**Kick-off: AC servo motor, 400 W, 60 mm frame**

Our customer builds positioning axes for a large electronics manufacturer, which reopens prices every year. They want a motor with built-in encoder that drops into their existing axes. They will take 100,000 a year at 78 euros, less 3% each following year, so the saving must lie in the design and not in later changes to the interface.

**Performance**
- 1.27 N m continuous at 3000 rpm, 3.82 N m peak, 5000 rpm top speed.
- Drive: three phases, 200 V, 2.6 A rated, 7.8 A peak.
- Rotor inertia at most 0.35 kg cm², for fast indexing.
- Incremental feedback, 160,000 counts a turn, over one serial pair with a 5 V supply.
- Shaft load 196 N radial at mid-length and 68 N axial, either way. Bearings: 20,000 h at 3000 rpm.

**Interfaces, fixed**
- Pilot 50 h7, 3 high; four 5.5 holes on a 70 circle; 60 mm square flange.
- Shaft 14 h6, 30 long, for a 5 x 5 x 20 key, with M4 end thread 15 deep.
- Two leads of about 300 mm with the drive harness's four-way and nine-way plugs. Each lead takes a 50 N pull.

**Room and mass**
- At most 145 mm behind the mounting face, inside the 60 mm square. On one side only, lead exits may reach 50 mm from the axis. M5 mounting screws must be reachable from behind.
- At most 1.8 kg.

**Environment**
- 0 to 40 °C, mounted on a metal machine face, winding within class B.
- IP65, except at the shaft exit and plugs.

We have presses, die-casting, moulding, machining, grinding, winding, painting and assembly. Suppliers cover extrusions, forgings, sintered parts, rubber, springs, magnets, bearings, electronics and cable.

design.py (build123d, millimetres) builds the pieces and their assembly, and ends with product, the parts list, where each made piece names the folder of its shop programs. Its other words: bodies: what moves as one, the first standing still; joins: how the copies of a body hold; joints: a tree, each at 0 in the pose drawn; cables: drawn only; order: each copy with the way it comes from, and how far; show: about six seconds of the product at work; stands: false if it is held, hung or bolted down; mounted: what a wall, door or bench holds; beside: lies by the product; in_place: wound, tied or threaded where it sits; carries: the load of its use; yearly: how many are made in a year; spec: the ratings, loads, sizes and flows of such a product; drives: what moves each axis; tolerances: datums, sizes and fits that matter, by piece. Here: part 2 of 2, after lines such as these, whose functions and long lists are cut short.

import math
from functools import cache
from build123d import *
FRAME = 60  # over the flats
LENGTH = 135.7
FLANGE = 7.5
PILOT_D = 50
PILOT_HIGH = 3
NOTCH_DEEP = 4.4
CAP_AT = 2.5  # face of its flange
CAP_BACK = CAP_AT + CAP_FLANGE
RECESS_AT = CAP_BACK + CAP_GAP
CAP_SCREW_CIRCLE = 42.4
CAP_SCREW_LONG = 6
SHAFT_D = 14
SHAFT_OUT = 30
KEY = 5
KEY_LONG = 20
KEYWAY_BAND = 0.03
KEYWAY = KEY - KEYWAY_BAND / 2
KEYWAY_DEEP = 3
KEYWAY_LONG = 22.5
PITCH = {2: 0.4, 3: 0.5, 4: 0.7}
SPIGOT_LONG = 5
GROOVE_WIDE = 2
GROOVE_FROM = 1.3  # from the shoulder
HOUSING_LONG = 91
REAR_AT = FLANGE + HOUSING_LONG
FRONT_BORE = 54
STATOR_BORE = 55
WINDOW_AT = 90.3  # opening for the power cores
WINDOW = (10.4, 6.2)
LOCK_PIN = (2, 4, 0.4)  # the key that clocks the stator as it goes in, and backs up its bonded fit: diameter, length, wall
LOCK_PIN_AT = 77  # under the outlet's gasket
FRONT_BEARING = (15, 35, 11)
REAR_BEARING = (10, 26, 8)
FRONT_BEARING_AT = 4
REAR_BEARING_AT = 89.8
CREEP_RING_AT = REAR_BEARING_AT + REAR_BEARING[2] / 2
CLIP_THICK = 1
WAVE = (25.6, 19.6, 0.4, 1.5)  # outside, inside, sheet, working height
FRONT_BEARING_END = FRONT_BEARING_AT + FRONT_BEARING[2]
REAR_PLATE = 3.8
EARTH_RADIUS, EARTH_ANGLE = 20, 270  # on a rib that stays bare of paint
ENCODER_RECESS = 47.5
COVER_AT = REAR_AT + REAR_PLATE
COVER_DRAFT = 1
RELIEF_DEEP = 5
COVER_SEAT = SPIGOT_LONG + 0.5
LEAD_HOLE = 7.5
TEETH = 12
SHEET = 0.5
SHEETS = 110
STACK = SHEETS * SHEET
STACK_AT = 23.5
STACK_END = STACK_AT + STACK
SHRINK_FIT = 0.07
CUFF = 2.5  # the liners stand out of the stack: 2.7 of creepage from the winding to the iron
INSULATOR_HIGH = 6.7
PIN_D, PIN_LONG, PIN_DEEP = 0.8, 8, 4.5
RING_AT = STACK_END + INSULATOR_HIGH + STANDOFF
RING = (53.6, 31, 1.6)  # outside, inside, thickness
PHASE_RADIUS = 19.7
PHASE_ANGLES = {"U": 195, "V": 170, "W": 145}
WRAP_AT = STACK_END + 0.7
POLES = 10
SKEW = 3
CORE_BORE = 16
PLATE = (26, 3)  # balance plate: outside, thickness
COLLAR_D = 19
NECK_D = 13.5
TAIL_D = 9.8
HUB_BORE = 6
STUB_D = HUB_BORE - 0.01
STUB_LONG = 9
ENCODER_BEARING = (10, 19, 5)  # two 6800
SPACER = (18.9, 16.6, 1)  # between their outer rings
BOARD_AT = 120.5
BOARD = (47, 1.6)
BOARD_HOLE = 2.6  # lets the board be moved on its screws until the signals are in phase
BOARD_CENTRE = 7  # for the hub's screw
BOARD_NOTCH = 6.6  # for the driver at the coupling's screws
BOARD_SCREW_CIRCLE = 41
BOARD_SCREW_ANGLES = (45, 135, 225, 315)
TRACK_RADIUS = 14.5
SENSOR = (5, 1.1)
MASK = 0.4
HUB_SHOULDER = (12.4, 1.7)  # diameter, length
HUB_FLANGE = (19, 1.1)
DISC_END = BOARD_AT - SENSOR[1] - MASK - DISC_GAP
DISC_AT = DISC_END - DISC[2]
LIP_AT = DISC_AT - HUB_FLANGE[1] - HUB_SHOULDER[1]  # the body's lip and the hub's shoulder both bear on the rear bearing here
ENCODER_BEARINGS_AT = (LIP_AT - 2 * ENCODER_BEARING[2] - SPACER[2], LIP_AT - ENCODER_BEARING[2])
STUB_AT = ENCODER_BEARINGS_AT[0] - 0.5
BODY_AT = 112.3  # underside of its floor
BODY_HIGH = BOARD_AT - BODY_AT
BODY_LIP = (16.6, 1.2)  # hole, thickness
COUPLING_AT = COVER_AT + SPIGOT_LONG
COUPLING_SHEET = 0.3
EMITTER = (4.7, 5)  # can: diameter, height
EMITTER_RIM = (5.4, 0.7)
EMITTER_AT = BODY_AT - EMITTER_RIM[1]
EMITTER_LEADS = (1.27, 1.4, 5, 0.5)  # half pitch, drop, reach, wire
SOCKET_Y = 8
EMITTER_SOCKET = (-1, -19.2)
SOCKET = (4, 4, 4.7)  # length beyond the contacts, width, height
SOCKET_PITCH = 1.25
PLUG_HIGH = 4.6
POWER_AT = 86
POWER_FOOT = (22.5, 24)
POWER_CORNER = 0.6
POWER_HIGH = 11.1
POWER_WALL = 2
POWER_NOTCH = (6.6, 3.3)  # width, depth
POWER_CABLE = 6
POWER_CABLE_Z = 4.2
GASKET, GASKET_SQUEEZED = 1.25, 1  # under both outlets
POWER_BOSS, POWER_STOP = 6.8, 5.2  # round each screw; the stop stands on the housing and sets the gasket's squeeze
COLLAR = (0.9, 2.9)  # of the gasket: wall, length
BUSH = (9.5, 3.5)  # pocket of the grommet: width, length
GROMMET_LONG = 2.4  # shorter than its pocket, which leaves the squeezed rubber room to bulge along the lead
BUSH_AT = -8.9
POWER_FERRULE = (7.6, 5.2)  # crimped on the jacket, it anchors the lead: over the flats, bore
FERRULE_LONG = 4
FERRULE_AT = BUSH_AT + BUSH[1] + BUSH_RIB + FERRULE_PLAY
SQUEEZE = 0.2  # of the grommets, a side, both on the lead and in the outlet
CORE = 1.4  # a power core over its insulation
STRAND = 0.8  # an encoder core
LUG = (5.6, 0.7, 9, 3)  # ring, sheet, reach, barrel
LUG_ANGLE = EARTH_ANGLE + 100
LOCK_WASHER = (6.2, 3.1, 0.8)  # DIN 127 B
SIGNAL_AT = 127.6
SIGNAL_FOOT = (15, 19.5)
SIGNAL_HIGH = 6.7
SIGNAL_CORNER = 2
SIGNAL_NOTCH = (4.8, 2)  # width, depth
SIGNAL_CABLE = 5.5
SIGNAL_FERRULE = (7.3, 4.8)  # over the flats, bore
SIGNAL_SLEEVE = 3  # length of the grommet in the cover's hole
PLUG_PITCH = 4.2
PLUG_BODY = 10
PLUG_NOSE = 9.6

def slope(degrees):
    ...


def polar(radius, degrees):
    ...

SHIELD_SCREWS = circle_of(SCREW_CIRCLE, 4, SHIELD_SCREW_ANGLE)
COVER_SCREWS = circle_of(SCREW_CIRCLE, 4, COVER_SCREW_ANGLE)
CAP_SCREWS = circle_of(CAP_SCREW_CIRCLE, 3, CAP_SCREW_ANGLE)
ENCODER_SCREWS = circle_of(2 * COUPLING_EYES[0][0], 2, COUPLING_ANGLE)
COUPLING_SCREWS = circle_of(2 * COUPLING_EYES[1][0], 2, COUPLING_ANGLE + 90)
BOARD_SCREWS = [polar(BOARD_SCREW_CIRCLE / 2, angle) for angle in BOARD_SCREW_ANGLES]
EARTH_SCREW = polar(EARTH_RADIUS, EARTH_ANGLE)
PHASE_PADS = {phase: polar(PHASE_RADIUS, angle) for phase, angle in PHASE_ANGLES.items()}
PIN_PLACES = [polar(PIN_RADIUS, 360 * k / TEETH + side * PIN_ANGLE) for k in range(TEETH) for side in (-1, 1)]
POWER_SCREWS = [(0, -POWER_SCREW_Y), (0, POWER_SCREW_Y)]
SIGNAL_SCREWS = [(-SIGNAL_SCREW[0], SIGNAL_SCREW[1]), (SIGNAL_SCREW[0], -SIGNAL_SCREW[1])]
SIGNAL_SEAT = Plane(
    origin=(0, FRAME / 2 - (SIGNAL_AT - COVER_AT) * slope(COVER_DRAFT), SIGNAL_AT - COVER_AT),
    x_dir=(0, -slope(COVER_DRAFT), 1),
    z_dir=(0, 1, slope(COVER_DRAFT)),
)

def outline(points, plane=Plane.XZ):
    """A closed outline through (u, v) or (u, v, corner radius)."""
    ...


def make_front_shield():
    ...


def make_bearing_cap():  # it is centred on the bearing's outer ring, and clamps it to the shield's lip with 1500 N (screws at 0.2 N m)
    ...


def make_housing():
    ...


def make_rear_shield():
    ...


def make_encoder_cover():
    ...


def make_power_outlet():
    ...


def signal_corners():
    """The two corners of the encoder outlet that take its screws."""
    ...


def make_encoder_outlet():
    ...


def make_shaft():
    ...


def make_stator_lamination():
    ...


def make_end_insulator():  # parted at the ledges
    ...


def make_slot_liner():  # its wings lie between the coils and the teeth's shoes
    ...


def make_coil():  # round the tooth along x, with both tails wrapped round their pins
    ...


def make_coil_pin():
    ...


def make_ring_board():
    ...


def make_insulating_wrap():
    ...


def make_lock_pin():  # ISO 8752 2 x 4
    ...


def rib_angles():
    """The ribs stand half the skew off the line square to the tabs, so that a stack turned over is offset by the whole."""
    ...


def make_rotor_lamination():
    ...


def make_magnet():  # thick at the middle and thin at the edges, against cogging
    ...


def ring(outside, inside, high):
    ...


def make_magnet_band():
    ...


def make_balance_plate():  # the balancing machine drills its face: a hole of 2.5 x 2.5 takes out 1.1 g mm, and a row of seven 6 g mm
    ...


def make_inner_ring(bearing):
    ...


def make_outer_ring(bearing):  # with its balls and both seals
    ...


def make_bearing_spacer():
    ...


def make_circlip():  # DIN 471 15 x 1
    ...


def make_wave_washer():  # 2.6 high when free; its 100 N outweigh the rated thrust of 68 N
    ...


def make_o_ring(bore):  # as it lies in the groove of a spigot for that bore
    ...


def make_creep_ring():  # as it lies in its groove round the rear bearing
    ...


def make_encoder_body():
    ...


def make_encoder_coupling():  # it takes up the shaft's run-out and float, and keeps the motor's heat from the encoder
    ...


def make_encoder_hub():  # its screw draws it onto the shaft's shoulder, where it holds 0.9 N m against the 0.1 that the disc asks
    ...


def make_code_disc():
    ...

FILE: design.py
def make_emitter():  # a lensed can whose leads are bent outward and carry two wires with a plug
    (can, high), (rim, step), (half, drop, reach, wire) = EMITTER, EMITTER_RIM, EMITTER_LEADS
    with BuildPart() as emitter:
        revolve(outline([(0, 0), (rim / 2, 0), (rim / 2, step), (can / 2, step), (can / 2, high - 1), (can / 2 - 0.4, high - 1), (can / 2 - 0.4, high, 0.9), (0, high)]), Axis.Z)
        for x in (-half, half):
            with BuildLine():
                FilletPolyline((x, 0, 0.5), (x, 0, -drop), (x, -reach, -drop), radius=0.8)
            with BuildSketch(Plane.XY.offset(0.5)):
                with Locations((x, 0)):
                    Circle(wire / 2)
            sweep()
    return emitter.part


def block(long, wide, high):
    with BuildPart() as part:
        Box(long, wide, high, align=(Align.CENTER, Align.CENTER, Align.MIN))
    return part.part


def make_photo_sensor():
    return block(SENSOR[0], SENSOR[0], SENSOR[1])


def make_mask():  # a jig holds it at its height under the board, and its glue takes up the scatter of the chip
    return block(SENSOR[0] - 0.6, SENSOR[0] - 0.6, MASK)


def make_encoder_board():
    with BuildPart() as board:
        with BuildSketch():
            Circle(BOARD[0] / 2)
            Circle(BOARD_CENTRE / 2, mode=Mode.SUBTRACT)
            with Locations(*BOARD_SCREWS):
                Circle(BOARD_HOLE / 2, mode=Mode.SUBTRACT)
            with Locations(*ENCODER_SCREWS):
                Circle(BOARD_NOTCH / 2, mode=Mode.SUBTRACT)
        extrude(amount=BOARD[1])
    return board.part


def socket_long(ways):
    return SOCKET[0] + (ways - 1) * SOCKET_PITCH


def plug_section(ways):
    """A board plug's outline, with two keys on one side."""
    with BuildSketch() as sketch:
        Rectangle(socket_long(ways) - 1.4, SOCKET[1] - 1.6)
        with Locations(*[(side * (socket_long(ways) / 2 - 1.5), SOCKET[1] / 2 - 0.8) for side in (-1, 1)]):
            Rectangle(0.8, 0.8)
    return sketch.sketch


def make_board_socket(ways):
    with BuildPart() as socket:
        add(block(socket_long(ways), *SOCKET[1:]))
        extrude(Pos(0, 0, 1.2) * plug_section(ways), SOCKET[2], mode=Mode.SUBTRACT)
    return socket.part


def make_board_plug(ways):
    with BuildPart() as plug:
        extrude(plug_section(ways), PLUG_HIGH)
        with Locations((0, 0, PLUG_HIGH)):
            Box(socket_long(ways), SOCKET[1] - 1, 0.8, align=(Align.CENTER, Align.CENTER, Align.MAX))
    return plug.part


def make_outlet_gasket():  # its collar lines the housing's window and keeps the cores off the edge
    wall, long = COLLAR
    with BuildPart() as gasket:
        with BuildSketch():
            RectangleRounded(*POWER_FOOT, POWER_CORNER)
            with Locations(*POWER_SCREWS):
                Circle(POWER_STOP / 2, mode=Mode.SUBTRACT)
        extrude(amount=GASKET)
        with BuildSketch():
            with Locations((WINDOW_AT - POWER_AT, 0)):
                SlotOverall(*WINDOW, rotation=90)
        extrude(amount=-long, taper=1)
        with BuildSketch(Plane.XY.offset(GASKET)):
            with Locations((WINDOW_AT - POWER_AT, 0)):
                SlotOverall(WINDOW[0] - 2 * wall, WINDOW[1] - 2 * wall, rotation=90)
        extrude(amount=-GASKET - long, taper=1, mode=Mode.SUBTRACT)
    return gasket.part


def make_power_grommet():  # its pocket and the gasket squeeze it round the lead, which it seals
    high = POWER_HIGH - POWER_WALL + SQUEEZE
    with BuildPart() as grommet:
        with BuildSketch():
            with Locations((0, high / 2 - POWER_CABLE_Z)):
                RectangleRounded(BUSH[0] + 2 * SQUEEZE, high, 0.5)
            Circle(POWER_CABLE / 2 - SQUEEZE, mode=Mode.SUBTRACT)
        extrude(amount=GROMMET_LONG)
    return grommet.part


def make_encoder_grommet():  # its lip is the outlet's gasket
    with BuildPart() as grommet:
        with BuildSketch():
            RectangleRounded(*SIGNAL_FOOT, SIGNAL_CORNER)
            add(signal_corners(), mode=Mode.SUBTRACT)
        extrude(amount=GASKET)
        Cone(LEAD_HOLE / 2, LEAD_HOLE / 2 + SQUEEZE, SIGNAL_SLEEVE, align=(Align.CENTER, Align.CENTER, Align.MAX))
        Hole(SIGNAL_CABLE / 2 - SQUEEZE)
    return grommet.part


def make_ferrule(flats, bore):  # as crimped into the lead's jacket, which bulges at both ends of it
    with BuildPart() as ferrule:
        with BuildSketch():
            RegularPolygon(flats / 2, 6, major_radius=False)
            Circle(bore / 2, mode=Mode.SUBTRACT)
        extrude(amount=FERRULE_LONG)
        fillet(ferrule.edges().filter_by(GeomType.CIRCLE), 0.3)
    return ferrule.part


def make_lock_washer():  # as pressed flat
    with BuildPart() as washer:
        add(ring(*LOCK_WASHER))
        Box(LOCK_WASHER[0], 0.3, LOCK_WASHER[2], align=(Align.MIN, Align.CENTER, Align.MIN), mode=Mode.SUBTRACT)
    return washer.part


def make_earth_lug():
    eye, sheet, reach, barrel = LUG
    with BuildPart() as lug:
        with BuildSketch():
            Circle(eye / 2)
            Rectangle(reach / 2 + 1, barrel - 1, align=(Align.MIN, Align.CENTER))
            Circle(3.2 / 2, mode=Mode.SUBTRACT)
        extrude(amount=sheet)
        with BuildSketch(Plane.YZ.offset(reach / 2)):
            with Locations((0, barrel / 2)):
                Circle(barrel / 2)
                Circle(CORE / 2, mode=Mode.SUBTRACT)
        extrude(amount=reach / 2)
    return lug.part


def plug_side(rows):
    return rows * PLUG_PITCH + 1.2


def make_lead_plug(rows):  # a square of crimp contacts; the bevelled silos and the latch key it
    side, silo = plug_side(rows), PLUG_PITCH - 0.6
    with BuildPart() as plug:
        with BuildSketch():
            RectangleRounded(side, side, 0.6)
        extrude(amount=PLUG_BODY)
        with BuildSketch(Plane.XY.offset(PLUG_BODY)):
            with GridLocations(PLUG_PITCH, PLUG_PITCH, rows, rows):
                Polygon((-silo / 2, silo / 2), (-silo / 2, -silo / 4), (-silo / 4, -silo / 2), (silo / 4, -silo / 2), (silo / 2, -silo / 4), (silo / 2, silo / 2), align=None)
                Rectangle(silo - 1.6, silo - 1.6, mode=Mode.SUBTRACT)
        extrude(amount=PLUG_NOSE)
        top, tip = side / 2, PLUG_BODY + 6
        latch = [(top, 6), (top + 1.6, 6), (top + 1.6, 2), (top + 2.8, 2), (top + 2.8, tip), (top + 0.8, tip - 2), (top + 1.6, tip - 2), (top + 1.6, 8), (top, 8)]
        extrude(outline(latch, Plane.YZ), 1.7, both=True)
    return plug.part


def make_key():  # DIN 6885 A 5 x 5 x 20
    with BuildPart() as key:
        with BuildSketch():
            SlotOverall(KEY_LONG, KEY)
        extrude(amount=KEY)
        chamfer(key.faces().filter_by(Axis.Z).edges(), 0.3)
    return key.part


def shank(size, long):
    return [(0, -long), (size * 0.38, -long), (size / 2, size * 0.12 - long)]


def cross_recess(size, top):
    with BuildPart() as recess:
        for angle in (0, 90):
            wing = outline([(-size / 2, top), (-size / 8, top - size / 2), (size / 8, top - size / 2), (size / 2, top)], Plane.XZ.rotated((0, 0, angle)))
            extrude(wing, size / 10, both=True)
    return recess.part


@cache
def make_cap_screw(long):  # ISO 4762 M3
    with BuildPart() as screw:
        revolve(outline([*shank(3, long), (1.5, 0), (2.75, 0), (2.75, 2.7), (2.5, 3), (0, 3)]), Axis.Z)
        with BuildSketch(Plane.XY.offset(3)):
            RegularPolygon(2.5 / 2, 6, major_radius=False)
        extrude(amount=-1.65, mode=Mode.SUBTRACT)
    return screw.part


@cache
def make_pan_screw(size, long):  # ISO 7045
    head, high = {2: (4, 1.6), 3: (5.6, 2.4)}[size]
    with BuildPart() as screw:
        revolve(outline([*shank(size, long), (size / 2, 0), (head / 2, 0), (head / 2, high, 0.55 * high), (0, high)]), Axis.Z)
        add(cross_recess(size, high), mode=Mode.SUBTRACT)
    return screw.part


def make_countersunk_screw(long):  # ISO 7046 M2
    with BuildPart() as screw:
        revolve(outline([*shank(2, long), (1, -1), (1.9, -0.1), (1.9, 0), (0, 0)]), Axis.Z)
        add(cross_recess(2, 0), mode=Mode.SUBTRACT)
    return screw.part


# Places in the product: the axis runs along x, and the motor lies on its lower flat
AXIS_HIGH = FRAME / 2
MOTOR = Plane(origin=(0, 0, AXIS_HIGH), x_dir=(0, 1, 0), z_dir=(1, 0, 0)).location
OVER = Rot(0, 180, 0)  # turned to face the front


def at(station, angle=0, place=(0, 0)):
    return MOTOR * Location((*place, station), (0, 0, angle))


def spot(x, y, station):
    return [station, x, y + AXIS_HIGH]


def outward(degrees):
    return [0, *polar(1, degrees)]


POWER = Pos(POWER_AT, 0, FRAME + GASKET_SQUEEZED)
SIGNAL = at(COVER_AT) * SIGNAL_SEAT.location
BOARD_TOP = BOARD_AT + BOARD[1]
SEAL_FROM = GROOVE_FROM + GROOVE_WIDE / 2
LUG_AT = REAR_AT - SPIGOT_LONG
TOOTH_ANGLES = [360 * k / TEETH for k in range(TEETH)]
ROW = SHEETS // 2
LEAD_Y = FRAME / 2 + GASKET_SQUEEZED + POWER_CABLE_Z  # the power lead's height over the axis
JACKET_END = POWER_AT + FERRULE_AT + FERRULE_LONG + 1.3
MAGNET_PLACES = [(STACK_AT + 0.1 + row * STACK / 2, rib + 180 / POLES - row * SKEW) for row in (0, 1) for rib in rib_angles()]
POWER_PLUG_AT = (115, 39, plug_side(2) / 2)
SIGNAL_PLUG_AT = (89, 56, plug_side(3) / 2)
KEY_AT = (155, 20, 0)  # the key comes loose with the motor

if __name__ == "__main__":
    stator_sheet, rotor_sheet, insulator, liner, coil = make_stator_lamination(), make_rotor_lamination(), make_end_insulator(), make_slot_liner(), make_coil()
    pin, magnet, plate, o_ring, countersunk = make_coil_pin(), make_magnet(), make_balance_plate(), make_o_ring(STATOR_BORE), make_countersunk_screw(CAP_SCREW_LONG)
    assembly = Compound(children=[
        at(FLANGE) * make_housing(),  # Housing-1
        at(0) * make_front_shield(),  # Front shield-1
        at(REAR_AT) * make_rear_shield(),  # Rear shield-1
        at(COVER_AT) * make_encoder_cover(),  # Encoder cover-1
        *[at(STACK_AT + k * SHEET) * stator_sheet for k in range(SHEETS)],  # Stator lamination
        at(STACK_AT) * OVER * insulator,  # End insulator-1
        at(STACK_END) * insulator,  # End insulator-2
        *[at(STACK_AT - CUFF, angle) * liner for angle in TOOTH_ANGLES],  # Slot liner
        *[at(STACK_AT + STACK / 2, angle) * coil for angle in TOOTH_ANGLES],  # Stator coil
        *[at(STACK_END + INSULATOR_HIGH - PIN_DEEP, 0, place) * pin for place in PIN_PLACES],  # Coil pin
        at(RING_AT) * make_ring_board(),  # Ring board-1
        at(WRAP_AT) * make_insulating_wrap(),  # Insulating wrap-1
        Pos(LOCK_PIN_AT, 0, FRAME - 0.1 - LOCK_PIN[1]) * make_lock_pin(),  # Stator lock pin-1
        at(0) * make_shaft(),  # Shaft-1
        *[at(STACK_AT + k * SHEET) * rotor_sheet for k in range(ROW)],  # Rotor lamination
        *[at(STACK_AT + (k + 1) * SHEET) * OVER * rotor_sheet for k in range(ROW, SHEETS)],  # Rotor lamination
        *[at(station, angle) * magnet for station, angle in MAGNET_PLACES],  # Rotor magnet
        at(STACK_AT + 0.1) * make_magnet_band(),  # Magnet band-1
        *[at(station) * plate for station in (STACK_AT - PLATE[1], STACK_END)],  # Balance plate
        at(FRONT_BEARING_AT) * make_inner_ring(FRONT_BEARING),  # Front bearing inner ring-1
        at(FRONT_BEARING_AT) * make_outer_ring(FRONT_BEARING),  # Front bearing outer ring-1
        at(REAR_BEARING_AT) * make_inner_ring(REAR_BEARING),  # Rear bearing inner ring-1
        at(REAR_BEARING_AT) * make_outer_ring(REAR_BEARING),  # Rear bearing outer ring-1
        at(FRONT_BEARING_AT - CLIP_THICK) * make_circlip(),  # Shaft circlip-1
        at(0) * make_bearing_cap(),  # Bearing cap-1
        at(REAR_BEARING_AT + REAR_BEARING[2]) * make_wave_washer(),  # Wave spring washer-1
        at(CREEP_RING_AT) * make_creep_ring(),  # Bearing O-ring-1
        at(FLANGE + SEAL_FROM) * make_o_ring(FRONT_BORE),  # Front O-ring-1
        *[at(station) * o_ring for station in (REAR_AT - SEAL_FROM, COVER_AT + SEAL_FROM)],  # Rear O-ring
        *[at(CAP_AT, 0, place) * OVER * countersunk for place in CAP_SCREWS],  # Bearing cap screw
        *[at(NOTCH_DEEP, 0, place) * OVER * make_cap_screw(10) for place in SHIELD_SCREWS],  # Shield screw
        *[at(COVER_AT, 0, place) * make_cap_screw(10) for place in SHIELD_SCREWS],  # Shield screw
        *[at(LENGTH - RELIEF_DEEP, 0, place) * make_pan_screw(3, 35) for place in COVER_SCREWS],  # Cover screw
        at(LUG_AT, LUG_ANGLE, EARTH_SCREW) * Rot(180, 0, 0) * make_earth_lug(),  # Earth lug-1
        at(LUG_AT - LUG[1], 0, EARTH_SCREW) * OVER * make_lock_washer(),  # Earth lock washer-1
        at(LUG_AT - LUG[1] - LOCK_WASHER[2], 0, EARTH_SCREW) * OVER * make_pan_screw(3, 8),  # Earth screw-1
        at(BODY_AT) * make_encoder_body(),  # Encoder body-1
        *[at(station) * make_inner_ring(ENCODER_BEARING) for station in ENCODER_BEARINGS_AT],  # Encoder bearing inner ring
        *[at(station) * make_outer_ring(ENCODER_BEARING) for station in ENCODER_BEARINGS_AT],  # Encoder bearing outer ring
        at(ENCODER_BEARINGS_AT[1] - SPACER[2]) * make_bearing_spacer(),  # Encoder bearing spacer-1
        at(COUPLING_AT) * make_encoder_coupling(),  # Encoder coupling-1
        *[at(COUPLING_AT, 0, place) * OVER * make_pan_screw(2, 6) for place in COUPLING_SCREWS],  # Coupling screw
        *[at(COUPLING_AT + COUPLING_SHEET, 0, place) * make_pan_screw(3, 6) for place in ENCODER_SCREWS],  # Encoder screw
        at(EMITTER_AT, 0, (0, -TRACK_RADIUS)) * make_emitter(),  # Infrared emitter-1
        at(STUB_AT) * make_encoder_hub(),  # Encoder hub-1
        at(DISC_AT) * make_code_disc(),  # Code disc-1
        at(DISC_END) * make_cap_screw(12),  # Hub screw-1
        at(BOARD_AT) * make_encoder_board(),  # Encoder board-1
        at(BOARD_AT - SENSOR[1], 0, (0, -TRACK_RADIUS)) * make_photo_sensor(),  # Photo sensor-1
        at(BOARD_AT - SENSOR[1] - MASK, 0, (0, -TRACK_RADIUS)) * make_mask(),  # Encoder mask-1
        *[at(BOARD_TOP, 0, place) * make_pan_screw(2, 6) for place in BOARD_SCREWS],  # Board screw
        at(BOARD_TOP, 0, (0, SOCKET_Y)) * make_board_socket(5),  # Board socket-1
        at(BOARD_TOP + 1.2, 0, (0, SOCKET_Y)) * make_board_plug(5),  # Board plug-1
        at(BOARD_TOP, 0, EMITTER_SOCKET) * make_board_socket(2),  # Emitter socket-1
        at(BOARD_TOP + 1.2, 0, EMITTER_SOCKET) * make_board_plug(2),  # Emitter plug-1
        Pos(POWER_AT, 0, FRAME) * make_outlet_gasket(),  # Outlet gasket-1
        POWER * Location((BUSH_AT, 0, POWER_CABLE_Z), (90, 90, 0)) * make_power_grommet(),  # Power grommet-1
        at(POWER_AT + FERRULE_AT, 90, (0, LEAD_Y)) * make_ferrule(*POWER_FERRULE),  # Power lead ferrule-1
        POWER * make_power_outlet(),  # Power outlet-1
        *[POWER * Pos(x, y, POWER_HIGH - POWER_NOTCH[1]) * make_pan_screw(3, 12) for x, y in POWER_SCREWS],  # Power outlet screw
        SIGNAL * make_encoder_grommet(),  # Encoder grommet-1
        SIGNAL * Pos(0, 0, GASKET_SQUEEZED) * make_ferrule(*SIGNAL_FERRULE),  # Encoder lead ferrule-1
        SIGNAL * Pos(0, 0, GASKET_SQUEEZED) * make_encoder_outlet(),  # Encoder outlet-1
        *[SIGNAL * Pos(x, y, GASKET_SQUEEZED + SIGNAL_HIGH - SIGNAL_NOTCH[1]) * make_pan_screw(2, 10) for x, y in SIGNAL_SCREWS],  # Encoder outlet screw
        Location(POWER_PLUG_AT, (0, -90, -90)) * make_lead_plug(2),  # Power plug-1
        Location(SIGNAL_PLUG_AT, (0, -90, -90)) * make_lead_plug(3),  # Encoder plug-1
        Pos(*KEY_AT) * make_key(),  # Parallel key-1
    ])


def copies(name, count, first=1):
    return [f"{name}-{k}" for k in range(first, first + count)]


def made(folder, material, finish, **more):
    return {"folder": folder, "material": material, "finish": finish, **more}


def bought(name, material, finish, grams, **more):
    return {"bought": name, "material": material, "finish": finish, "grams": grams, **more}


def put(names, way, travel):
    return {"put": [names] if isinstance(names, str) else names, "from": way, "travel": travel}


FRONT, REAR, ABOVE, BELOW = [-1, 0, 0], [1, 0, 0], [0, 0, 1], [0, 0, -1]
SIGNAL_UP = [slope(COVER_DRAFT), 0, 1]
STATOR_SHEETS, ROTOR_SHEETS = copies("Stator lamination", SHEETS), copies("Rotor lamination", SHEETS)
MAGNETS, COILS, LINERS, PINS = copies("Rotor magnet", 2 * POLES), copies("Stator coil", TEETH), copies("Slot liner", TEETH), copies("Coil pin", 2 * TEETH)

ENCODER_INNER, ENCODER_OUTER = copies("Encoder bearing inner ring", 2), copies("Encoder bearing outer ring", 2)

RING_TOP = RING_AT + RING[2]
CORES_AT = 91.5  # the power cores lie in the free ring between the ring board and the rear shield
CORE_PITCH = CORE + 0.1
PLUG_TOP = BOARD_TOP + 1.2 + PLUG_HIGH
STRAND_BEND = 3.5 * STRAND
SIGNAL_END_Y = 23  # where the encoder lead's jacket ends
LUG_END = [a + b for a, b in zip(EARTH_SCREW, polar(LUG[2], LUG_ANGLE))]


def cable(diameter, finish, *points):
    return {"d": diameter, "finish": finish, "through": [["frame", list(point), list(way)] for point, way in points]}


def round_axis(radius, angles, sense):
    """Points of a power core's way round the rear bearing's hub."""
    return [(spot(*polar(radius, angle), CORES_AT), outward(angle + 90 * sense)) for angle in angles]


def core_start(place):
    """A power core's way out of the jacket and down through the window, where the four lie side by side."""
    across = (place - 1.5) * CORE_PITCH
    x, y = math.copysign(CORE_PITCH / 2, across), CORE_PITCH * (0.5 if place in (0, 3) else -0.5)
    return [(spot(x, LEAD_Y + y, JACKET_END - 0.5), REAR), (spot(across, FRAME / 2 - 0.5, CORES_AT), BELOW)]


def phase_core(phase, colour, place):
    angle, radius = PHASE_ANGLES[phase], PHASE_RADIUS + (2 - place) * CORE_PITCH
    passing = round_axis(radius, range(110, angle - 30, 20), 1)
    return cable(CORE, colour, *core_start(place), *passing, *round_axis(PHASE_RADIUS, [angle - 15], 1), (spot(*PHASE_PADS[phase], RING_TOP), [-2, *polar(1, angle + 90)]))


def signal_core(contact, colour):
    """An encoder core, with a loop behind the board that lets the cover come off far enough to reach the plug."""
    x, level, low, middle = (contact - 2) * SOCKET_PITCH, PLUG_TOP + STRAND_BEND, -6, -6
    return cable(STRAND, colour, (spot(x, SOCKET_Y, PLUG_TOP), REAR), (spot(x, SOCKET_Y - STRAND_BEND, level), BELOW), (spot(x, low, level), BELOW),
                 (spot(middle, low + middle - x, level), [0, -1, 0]), (spot(2 * middle - x, low, level), ABOVE), (spot(2 * middle - x, 3, level), ABOVE),
                 (spot(-x * STRAND / SOCKET_PITCH, SIGNAL_END_Y, SIGNAL_AT), ABOVE))


def emitter_wire(side, colour):
    """It passes outside the encoder's body and over the board's edge."""
    half, drop, reach, _ = EMITTER_LEADS
    x, y, start = EMITTER_SOCKET[0] + side * SOCKET_PITCH / 2, EMITTER_SOCKET[1], EMITTER_AT - drop
    outside = y - 2 * STRAND_BEND
    return cable(STRAND, colour, (spot(side * half, -TRACK_RADIUS - reach, start), BELOW), (spot(side * half, outside, start + 2 * STRAND_BEND), REAR), (spot(x, outside, PLUG_TOP), REAR),
                 (spot(x, y - STRAND_BEND, PLUG_TOP + STRAND_BEND), ABOVE), (spot(x, y, PLUG_TOP), FRONT))


def held(at, size, position=None, **more):
    """A round feature with its band, and the zone that its axis keeps to the datums."""
    return {"at": at, "size": size, **({"position": position} if position else {}), **more}


product = {
    "name": "AC servo motor 400 W, 60 mm flange",
    "yearly": 100000,
    "pieces": {
        "Housing": made("housing", "aluminium 6063-T6", "#1d1d1f anodised aluminium", inside="aluminium"),  # anodised before it is cut: bore, sawn ends and threads are bare, and earth it through the shields
        "Front shield": made("front_shield", "aluminium A380", "aluminium", inside="black paint"),  # only its turned faces are bright: the flange's edge is black too
        "Rear shield": made("rear_shield", "aluminium A380", "black paint"),  # its turned joint faces and the earth screw's rib stay bare
        "Encoder cover": made("encoder_cover", "aluminium A380", "black paint"),
        "Shaft": made("shaft", "steel C45", "bright steel"),
        "Stator lamination": made("stator_lamination", "electrical steel M400-50A", "steel"),
        "Rotor lamination": made("rotor_lamination", "electrical steel M400-50A", "steel"),
        "End insulator": made("end_insulator", "PBT-GF30 V0", "#e6dfc8 plastic"),
        "Ring board": made("ring_board", "FR4", "green"),
        "Balance plate": made("balance_plate", "brass C260", "brass"),
        "Bearing cap": made("bearing_cap", "aluminium A380", "black paint"),
        "Encoder body": made("encoder_body", "aluminium A380", "aluminium"),
        "Encoder hub": made("encoder_hub", "aluminium 6061-T6", "aluminium"),
        "Encoder coupling": made("encoder_coupling", "stainless spring steel 301", "stainless steel", flexible=True),
        "Encoder board": made("encoder_board", "FR4", "green"),
        "Power outlet": made("power_outlet", "PBT-GF30 V0", "black plastic"),
        "Encoder outlet": made("encoder_outlet", "PBT-GF30 V0", "black plastic"),
        "Outlet gasket": made("outlet_gasket", "rubber NBR", "black rubber"),
        "Power grommet": made("power_grommet", "rubber NBR", "black rubber"),
        "Encoder grommet": made("encoder_grommet", "rubber NBR", "black rubber"),
        "Stator coil": bought("enamelled copper winding wire 0.53 mm, class F, 45 turns", "copper", "copper", 12.4),
        "Slot liner": bought("creased polyester fleece and film (DMD) slot insulation 0.2 x 26, class F, cut from the roll to 60", "PET", "white plastic", 0.43),
        "Insulating wrap": bought("self-adhesive polyester fleece and film insulation tape 0.125 x 11, class F, cut from the roll to 360", "PET", "#e3c64a plastic", 0.65),
        "Stator lock pin": bought("slotted spring pin ISO 8752 2 x 4, heavy duty", "spring steel", "blackened spring steel", 0.06),
        "Coil pin": bought("tinned brass terminal pin 0.8 x 8", "brass", "tin", 0.035),
        "Rotor magnet": bought("neodymium arc magnet N45SH, 7.5 x 3 x 27.3", "neodymium", "nickel", 4.1),  # every other one is magnetised the other way
        "Magnet band": bought("resin-impregnated glass banding tape 0.2 mm", "glass fibre", "#c9b873 plastic", 1.9),
        "Front bearing inner ring": bought("ball bearing 6202-2RS C3, 15 x 35 x 11", "bearing steel 100Cr6", "steel", 13),
        "Front bearing outer ring": bought("ball bearing 6202-2RS C3, 15 x 35 x 11", "bearing steel 100Cr6", "steel", 32),
        "Rear bearing inner ring": bought("ball bearing 6000-2RS C3, 10 x 26 x 8", "bearing steel 100Cr6", "steel", 5),
        "Rear bearing outer ring": bought("ball bearing 6000-2RS C3, 10 x 26 x 8", "bearing steel 100Cr6", "steel", 14),
        "Encoder bearing inner ring": {"bought": "BEARING 6800"},
        "Encoder bearing outer ring": {"bought": "BEARING 6800"},
        "Encoder bearing spacer": bought("outer ring shim for bearing 6800, 16.6 x 18.9 x 1", "steel strip, cold rolled", "steel", 0.5),
        "Shaft circlip": bought("shaft circlip DIN 471 15 x 1, groove 14.3 x 1.1", "spring steel", "blackened spring steel", 0.7),
        "Wave spring washer": bought("heavy wave spring washer for bearing 6000, 25.6 x 19.6 x 0.4, 100 N", "spring steel", "bright steel", 0.67, flexible=True),
        "Bearing O-ring": {"bought": "ORING 25.5x1.5", "material": "rubber NBR"},
        "Front O-ring": {"bought": "ORING 51.5x1.5", "material": "rubber NBR"},
        "Rear O-ring": {"bought": "ORING 52.5x1.5", "material": "rubber NBR"},
        "Bearing cap screw": bought("countersunk cross-head screw ISO 7046 M2 x 6, thread lock", "steel", "blackened steel", 0.17,
                                    threads=[{"male": True, "d": 2, "pitch": PITCH[2], "from": [0, 0, -1], "to": [0, 0, -CAP_SCREW_LONG]}]),
        "Shield screw": {"bought": "ISO4762 M3x10 with thread lock", "finish": "blackened steel"},
        "Cover screw": {"bought": "ISO7045 M3x35 with thread lock", "finish": "blackened steel"},
        "Earth screw": {"bought": "ISO7045 M3x8"},
        "Encoder screw": {"bought": "ISO7045 M3x6 with thread lock"},
        "Coupling screw": {"bought": "ISO7045 M2x6 with thread lock"},
        "Board screw": {"bought": "ISO7045 M2x6 with thread lock"},
        "Hub screw": {"bought": "ISO4762 M3x12 with thread lock"},
        "Power outlet screw": {"bought": "ISO7045 M3x12 with sealing thread lock", "finish": "blackened steel"},
        "Encoder outlet screw": {"bought": "ISO7045 M2x10 with sealing thread lock", "finish": "blackened steel"},
        "Earth lug": bought("bare crimp ring terminal M3, 0.5 mm2", "tinned copper", "tin", 0.4),
        "Earth lock washer": bought("spring lock washer M3, DIN 127 B, 3.1 x 6.2 x 0.8", "spring steel", "zinc steel", 0.114),
        "Power lead ferrule": bought("crimp stop sleeve for a 6 mm cable, 4 long, crimped to a hexagon of 7.6", "aluminium", "aluminium", 0.31),
        "Encoder lead ferrule": bought("crimp stop sleeve for a 5.5 mm cable, 4 long, crimped to a hexagon of 7.3", "aluminium", "aluminium", 0.3),
        "Infrared emitter": bought("infrared emitter 850 nm with collimating lens, TO-18 with insulated case and sleeved wires, 20 mA, 125 C", "steel can, glass lens", "nickel", 0.3),
        "Code disc": bought("chrome-on-glass encoder disc 33 x 12 x 0.6, 2500 lines, index and 10-pole commutation tracks", "glass", "clear", 1.1),
        "Encoder mask": bought("chrome-on-glass encoder reticle 4.4 x 4.4 x 0.4", "glass", "clear", 0.02),
        "Photo sensor": bought("encoder photodiode array with sine and cosine outputs, optical QFN-20 5 x 5, 3.3 V, 125 C", "epoxy", "black plastic", 0.07),
        "Board socket": bought("5-way keyed board socket, 1.25 mm pitch, 1 A", "nylon", "#efe8d2 plastic", 0.2),
        "Board plug": bought("5-way keyed crimp plug, 1.25 mm pitch, 1 A", "nylon", "white plastic", 0.15),
        "Emitter socket": bought("2-way keyed board socket, 1.25 mm pitch, 1 A", "nylon", "#efe8d2 plastic", 0.1),
        "Emitter plug": bought("2-way keyed crimp plug, 1.25 mm pitch, 1 A", "nylon", "white plastic", 0.07),
        "Power plug": bought("4-way keyed power plug with latch, 4.2 mm pitch, 600 V 9 A", "nylon", "white plastic", 2.5),
        "Encoder plug": bought("9-way keyed signal plug with latch, 4.2 mm pitch", "nylon", "white plastic", 4.5),
        "Parallel key": bought("parallel key DIN6885 A 5 x 5 x 20, steel C45", "steel C45", "bright steel", 3.7),
    },
    "bodies": {
        "frame": ["Housing-1"],
        "rotor": ["Shaft-1", *ROTOR_SHEETS, *MAGNETS, "Magnet band-1", *copies("Balance plate", 2), "Front bearing inner ring-1", "Rear bearing inner ring-1",
                  "Shaft circlip-1", "Encoder hub-1", *ENCODER_INNER, "Code disc-1", "Hub screw-1"],
    },
    "joins": [
        # The stator's sheets hold each other by their dimples from the press on; the resin then makes it one block, and the housing is shrunk onto it
        *[[a, b, "glue"] for a, b in zip(STATOR_SHEETS, STATOR_SHEETS[1:])],
        # The shrink fit is bonded with anaerobic retaining compound of the 180 C grade, which holds where the hot aluminium grows away from the steel
        *[[sheet, "Housing-1", how] for sheet in STATOR_SHEETS for how in ("press", "glue")],
        ["End insulator-1", STATOR_SHEETS[0], "glue"],
        ["End insulator-2", STATOR_SHEETS[-1], "glue"],
        *[[liner, coil, "glue"] for liner, coil in zip(LINERS, COILS)],
        *[[coil, end, "glue"] for coil in COILS for end in copies("End insulator", 2)],
        *[[pin, "End insulator-2", "glue"] for pin in PINS],
        *[[pin, COILS[k // 2], "solder"] for k, pin in enumerate(PINS)],
        *[[pin, "Ring board-1", "solder"] for pin in PINS],
        ["Insulating wrap-1", "End insulator-2", "glue"],
        ["Stator lock pin-1", "Housing-1", "press"],
        # Rotor
        *[[piece, "Shaft-1", "press"] for piece in (*ROTOR_SHEETS, *copies("Balance plate", 2), "Front bearing inner ring-1", "Rear bearing inner ring-1")],
        # Each magnet is glued between two ribs to all fifty-five sheets of its row
        *[[magnet, ROTOR_SHEETS[k // POLES * ROW + ROW // 2], "magnet"] for k, magnet in enumerate(MAGNETS)],
        *[["Magnet band-1", magnet, "glue"] for magnet in MAGNETS],
        ["Shaft circlip-1", "Shaft-1", "snap"],
        # Encoder
        *[[race, "Encoder hub-1", "glue"] for race in ENCODER_INNER],
        *[[race, "Encoder body-1", "glue"] for race in ENCODER_OUTER],
        ["Code disc-1", "Encoder hub-1", "glue"],
        ["Infrared emitter-1", "Encoder body-1", "glue"],
        ["Photo sensor-1", "Encoder board-1", "solder"],
        ["Encoder mask-1", "Photo sensor-1", "glue"],
        ["Board socket-1", "Encoder board-1", "solder"],
        ["Emitter socket-1", "Encoder board-1", "solder"],
        ["Board plug-1", "Board socket-1", "press"],
        ["Emitter plug-1", "Emitter socket-1", "press"],
    ],
    "joints": [{"name": "shaft", "type": "hinge", "on": "frame", "moves": "rotor", "at": [0, 0, AXIS_HIGH], "axis": [1, 0, 0]}],
    # The winding has 1.94 ohm a phase. With magnets at 110 C it gives 1.44 N m at 2.6 A, and at 7.8 A 4.07 N m (4.35 cold); at the top speed of 5000 rpm it generates 187 V at most.
    #   At rated load it loses 70 W and rises 80 K, which is the motor's class B; wire, liners and tape are of class F.
    "drives": [{"joint": "shaft", "by": ["Stator coil-1", "Rotor magnet-1"], "rated": 1.27, "peak": 3.82, "speed": 30000, "brake": False}],

    # Motor rail: the servo drive's inverter, three phases, 200 V, 2.6 A rated and 7.8 A peak. Power plug, power lead (4 x 0.5 mm2), anchored by its ferrule;
    #   red U, white V and black W run unbroken to the ring board, which joins four coils in series for each phase and the phases in star.
    #   The green core, the longest, runs to the earth lug on the rear shield. The drive has the fuse and limits the current.
    # Encoder rail: the drive's 5 V, 0.1 A. Encoder plug, shielded lead, anchored by its ferrule, board plug: 5 V, 0 V, data +, data -, shield.
    # There is no brake, fan or stop button: the drive removes the torque.
    # Both leads are about 300 long
    "cables": [
        cable(POWER_CABLE, "black rubber",
              (spot(0, LEAD_Y, JACKET_END), FRONT), (spot(0, LEAD_Y, 74), FRONT), ((60, 1, 71), (-6, 2, 7)), ((56, 9, 85), (1, 7, 7)), ((69, 27, 90), (8, 6, -2)),
              ((99, 47, 60), (6, 3, -7)), ((119, 65, 26), (3, 4, -7)), ((147, 80, 3), REAR), ((167, 60, 3), (0, -1, 0)), ((146, POWER_PLUG_AT[1], 3), FRONT), (POWER_PLUG_AT, FRONT)),
        phase_core("U", "red plastic", 0),
        phase_core("V", "white plastic", 1),
        phase_core("W", "black plastic", 2),
        cable(CORE, "green plastic", *core_start(3), *round_axis(EARTH_RADIUS + 1, range(65, -50, -35), -1), (spot(*LUG_END, LUG_AT - LUG[3] / 2), outward(LUG_ANGLE + 180))),
        cable(SIGNAL_CABLE, "black rubber",
              (spot(0, SIGNAL_END_Y, SIGNAL_AT), ABOVE), ((SIGNAL_AT, 0, 68), ABOVE), ((141, 16, 87), (7, 8, 0)), ((166, 40, 62), (4, 3, -8)),
              ((181, 55, 28), (3, 4, -8)), ((186, 80, 4), (-1, 8, -1)), ((163, 99, 3), FRONT), ((127, 81, 3), (-5, -6, 0)), (SIGNAL_PLUG_AT, FRONT)),
        *[signal_core(contact, f"{colour} plastic") for contact, colour in enumerate(("red", "black", "blue", "white", "grey"))],
        emitter_wire(-1, "red plastic"),
        emitter_wire(1, "black plastic"),
    ],
    "order": [
        # The sheets leave the press interlocked: the stator's are handled as one pack, and the rotor's are pressed on as two
        {"group": "stator", "steps": [
            {"put": STATOR_SHEETS[:1]},
            *[put(sheet, REAR, 3) for sheet in STATOR_SHEETS[1:]],
            put("End insulator-1", FRONT, 5),
            put(LINERS, REAR, 65),
            put("End insulator-2", REAR, 6),
            put(PINS, REAR, 8),
            {"put": COILS, "in_place": "wound"},
            put("Ring board-1", REAR, 6),
            {"put": ["Insulating wrap-1"], "in_place": "wound"},  # then the stator is impregnated and cured, with its bore, its outside and the phase pads masked
        ]},
        {"group": "front end", "steps": [
            {"put": ["Front shield-1"]},
            put(["Front bearing inner ring-1", "Front bearing outer ring-1"], FRONT, 20),
            put("Front O-ring-1", REAR, 10),
        ]},
        {"group": "rotor", "steps": [
            {"put": ["Shaft-1"]},
            put("Balance plate-1", REAR, 97),
            *[put(sheet, REAR, 95) for sheet in ROTOR_SHEETS],
            put("Balance plate-2", REAR, 40),
            *[put(magnet, outward(angle), 6) for magnet, (_, angle) in zip(MAGNETS, MAGNET_PLACES)],
            {"put": ["Magnet band-1"], "in_place": "wound"},  # then the rotor is balanced to G2.5, with a half key
            put(["Rear bearing inner ring-1", "Rear bearing outer ring-1"], REAR, 30),
            put("@front end", FRONT, 48),  # pressed on by the inner ring
            put("Shaft circlip-1", FRONT, 36),
            put("Bearing cap-1", FRONT, 36),
            put(copies("Bearing cap screw", 3), FRONT, 14),
        ]},
        {"group": "rear end", "steps": [
            {"put": ["Rear shield-1"]},
            put("Rear O-ring-1", FRONT, 12),
            put("Rear O-ring-2", REAR, 6),
            put("Wave spring washer-1", FRONT, 14),
            put("Bearing O-ring-1", FRONT, 8),
            put("Earth lug-1", FRONT, 10),  # it comes crimped on its core, which lets the shield stand 45 off the housing
            put("Earth lock washer-1", FRONT, 10),
            put("Earth screw-1", FRONT, 16),
        ]},
        {"group": "reader", "steps": [
            {"put": ["Encoder board-1"]}, put("Photo sensor-1", FRONT, 3), put("Encoder mask-1", FRONT, 3), put(["Board socket-1", "Emitter socket-1"], REAR, 3)]},
        # The encoder is built, aligned and tested on a clean bench, and goes on and off the motor whole
        {"group": "encoder", "steps": [
            {"put": ["Encoder body-1"]},
            put([ENCODER_INNER[1], ENCODER_OUTER[1]], FRONT, 14),
            put("Encoder bearing spacer-1", FRONT, 9),
            put([ENCODER_INNER[0], ENCODER_OUTER[0]], FRONT, 8),
            put("Encoder hub-1", REAR, 20),  # the bearings' glue cures under a preload of 10 N on the front inner ring
            put("Code disc-1", REAR, 4),  # turned under a camera, pushed until its track runs true within 0.003, and fixed with UV glue
            put("Infrared emitter-1", FRONT, 14),
            put("Encoder coupling-1", FRONT, 6),
            put(copies("Coupling screw", 2), FRONT, 10),
            put("@reader", REAR, 8),
            put("Emitter plug-1", REAR, 8),
            put(copies("Board screw", 4), REAR, 10),  # tightened once the board has been moved to where sine and cosine are largest and in quadrature
        ]},
        # The lead is threaded through outlet and grommet, its ferrule is crimped on outside, and it is drawn back until the ferrule drops into its pocket
        {"group": "power outlet", "steps": [{"put": ["Power outlet-1"]}, put("Power grommet-1", BELOW, 12), put("Power lead ferrule-1", BELOW, 12)]},
        {"put": ["Housing-1"]},
        put("Stator lock pin-1", ABOVE, 6),
        put("@stator", REAR, 90),  # degreased and wetted with the retaining compound, into the housing at 160 C, along the pin
        put("Outlet gasket-1", ABOVE, 5),
        put("@power outlet", ABOVE, 14),
        put(copies("Power outlet screw", 2), ABOVE, 18),  # then U, V and W are soldered to the ring board and bedded in silicone, in plain sight from the open rear
        put("@rear end", REAR, 30),
        put(copies("Shield screw", 4, 5), REAR, 16),
        put("@rotor", FRONT, 111),  # between centres, of which the rear one reaches through the rear shield
        put(copies("Shield screw", 4), FRONT, 18),
        put("@encoder", REAR, 14),
        put("Hub screw-1", REAR, 18),
        put(copies("Encoder screw", 2), REAR, 22),  # the coupling settles on them unstrained; then the pole offset is measured and stored
        put("Board plug-1", REAR, 8),  # its lead is first threaded through outlet, ferrule, grommet and cover
        put("Encoder cover-1", REAR, 26),
        put(copies("Cover screw", 4), REAR, 40),
        put("Encoder grommet-1", SIGNAL_UP, 5),
        put("Encoder lead ferrule-1", SIGNAL_UP, 5),
        put("Encoder outlet-1", SIGNAL_UP, 8),
        put(copies("Encoder outlet screw", 2), SIGNAL_UP, 14),
        put(["Power plug-1", "Encoder plug-1", "Parallel key-1"], ABOVE, 20),  # the plugs come crimped on their leads
    ],
    "show": [
        {"move": {"shaft": 90}, "seconds": 0.7},
        {"move": {"shaft": 180}, "seconds": 0.7},
        {"move": {"shaft": 270}, "seconds": 0.7},
        {"move": {"shaft": -180}, "seconds": 1.4},
        {"move": {"shaft": 1080}, "seconds": 2.5, "steady": True},
    ],
    # Every fit is drawn at the middle of its band: pilot 50 h7, shaft end 14 h6, keyway 5 N9, bearing seats k5 and G6; the clamped bearing's H6 starts at its size
    "tolerances": {
        "Front shield": {"general": "ISO 2768-mK", "datums": [[0, FRAME / 2 - 1.5, 0], [PILOT_D / 2, 0, -PILOT_HIGH / 2]], "features": [
            held([PILOT_D / 2, 0, -PILOT_HIGH / 2], "js7", ra=1.6),
            held([FRONT_BEARING[1] / 2, 0, FRONT_BEARING_END - 5], "H6", 0.03, ra=0.8),
            held([FRONT_BORE / 2, 0, FLANGE + GROOVE_FROM / 2], "js6", 0.03),
            {"at": [0, FRAME / 2 - 1.5, FLANGE], "place": 0.03},
            {"at": [FRONT_BEARING[1] / 2 - 1, 0, FRONT_BEARING_END], "place": 0.03},
            {"at": [CAP_SCREW_CIRCLE / 2, 0, RECESS_AT], "place": 0.03}]},
        "Bearing cap": {"general": "ISO 2768-mK", "datums": [[FRONT_BEARING[1] / 2 - 1, 0, FRONT_BEARING_AT], [FRONT_BEARING[1] / 2, 0, FRONT_BEARING_AT + 0.4]], "features": [
            held([FRONT_BEARING[1] / 2, 0, FRONT_BEARING_AT + 0.4], "js9"),
            {"at": [CAP_SCREW_CIRCLE / 2, 0, CAP_BACK], "place": 0.03}]},
        "Housing": {"general": "ISO 2768-mK", "datums": [[0, FRAME / 2 - 1, 0], [FRONT_BORE / 2, 0, SPIGOT_LONG]], "features": [
            held([FRONT_BORE / 2, 0, SPIGOT_LONG], "js6"),
            held([STATOR_BORE / 2, 0, HOUSING_LONG / 2], "js6", 0.02, ra=1.6),
            {"at": [(FRONT_BORE + STATOR_BORE) / 4, 0, STACK_AT - FLANGE], "place": 0.05},
            {"at": [0, FRAME / 2 - 1, HOUSING_LONG], "place": 0.04}]},
        "Rear shield": {"general": "ISO 2768-mK", "datums": [[0, FRAME / 2 - 1, 0], [STATOR_BORE / 2, 0, -GROOVE_FROM / 2]], "features": [
            held([STATOR_BORE / 2, 0, -GROOVE_FROM / 2], "js6"),
            held([REAR_BEARING[1] / 2, 0, REAR_BEARING_AT - REAR_AT + 2], "js6", 0.03, ra=0.8),
            held([STATOR_BORE / 2, 0, REAR_PLATE + GROOVE_FROM / 2], "js7", 0.05),
            {"at": [REAR_BEARING[1] / 2 - 2, 0, REAR_BEARING_AT + REAR_BEARING[2] + WAVE[3] - REAR_AT], "place": 0.03},
            {"at": [0, ENCODER_RECESS / 2 + 1.5, COUPLING_AT - REAR_AT], "place": 0.05}]},
        "Encoder cover": {"general": "ISO 2768-mK", "datums": [[0, FRAME / 2 - 1, 0], [STATOR_BORE / 2, 0, COVER_SEAT / 2]], "features": [
            held([STATOR_BORE / 2, 0, COVER_SEAT / 2], "H8")]},
        "Shaft": {"general": "ISO 2768-mK", "datums": [[0, COLLAR_D / 2 - 1, FRONT_BEARING_END], [FRONT_BEARING[0] / 2, 0, FRONT_BEARING_END - 5]], "features": [
            held([SHAFT_D / 2, 0, -SHAFT_OUT / 2], "js6", 0.02, ra=0.8),
            held([FRONT_BEARING[0] / 2, 0, FRONT_BEARING_END - 5], "js5", ra=0.4),
            held([CORE_BORE / 2, 0, STACK_AT + STACK / 2], "js6", 0.02),
            held([REAR_BEARING[0] / 2, 0, CREEP_RING_AT], "js5", 0.01, ra=0.4),
            held([STUB_D / 2, 0, STUB_AT + STUB_LONG / 2], "js6", 0.01, ra=0.8),
            *[{"at": [side * KEYWAY / 2, KEYWAY_DEEP / 2 - SHAFT_D / 2, KEYWAY_LONG / 2 - SHAFT_OUT], "place": KEYWAY_BAND / 4} for side in (-1, 1)],
            {"at": [NECK_D / 2 - 1, 0, REAR_BEARING_AT], "place": 0.04},
            {"at": [TAIL_D / 2 - 1, 0, STUB_AT], "place": 0.05}]},
        "Stator lamination": {"features": [held([(STATOR_BORE + SHRINK_FIT) / 2, 0, SHEET / 2], "js8")]},  # from a ground carbide die
        "Balance plate": {"features": [held([CORE_BORE / 2, 0, PLATE[1] / 2], "H7")]},
        "Encoder body": {"general": "ISO 2768-mK", "datums": [[*polar(BOARD_SCREW_CIRCLE / 2 + 2, BOARD_SCREW_ANGLES[0]), BODY_HIGH], [ENCODER_BEARING[1] / 2, 0, 0]], "features": [
            held([ENCODER_BEARING[1] / 2, 0, 0], "js7", ra=1.6),
            {"at": [(BODY_LIP[0] + ENCODER_BEARING[1]) / 4, 0, LIP_AT - BODY_AT], "place": 0.04}]},
        "Encoder hub": {"general": "ISO 2768-mK", "datums": [[HUB_SHOULDER[0] / 2 - 0.6, 0, LIP_AT - STUB_AT], [ENCODER_BEARING[0] / 2, 0, STUB_LONG / 2]], "features": [
            held([ENCODER_BEARING[0] / 2, 0, STUB_LONG / 2], "js7", ra=0.8),
            held([HUB_BORE / 2, 0, STUB_LONG / 2], "H7", 0.02),
            {"at": [HUB_FLANGE[0] / 2 - 1, 0, DISC_AT - STUB_AT], "place": 0.02}]},
    },
    "carries": [{"on": ["Shaft-1"], "newtons": 196}],
    "stands": False,
    "mounted": ["Front shield-1"],
    "beside": ["Parallel key-1"],
    "spec": {
        "grams": 1550,
        "volts": 200,
        "watts": 400,
        "rpm": 5000,
        "mates": [["Front shield-1", "PCD 70"], ["Shaft-1", "M4"]],
        "loads": [
            {"on": "Shaft-1", "newtons": 196, "way": [0, 0, -1], "at": [-SHAFT_OUT / 2, 0, AXIS_HIGH]},
            {"on": "Shaft-1", "newtons": 68, "way": [1, 0, 0], "at": [-SHAFT_OUT, 0, AXIS_HIGH]},
            {"joint": "shaft", "newton_metres": 3.82},
        ],
    },
}
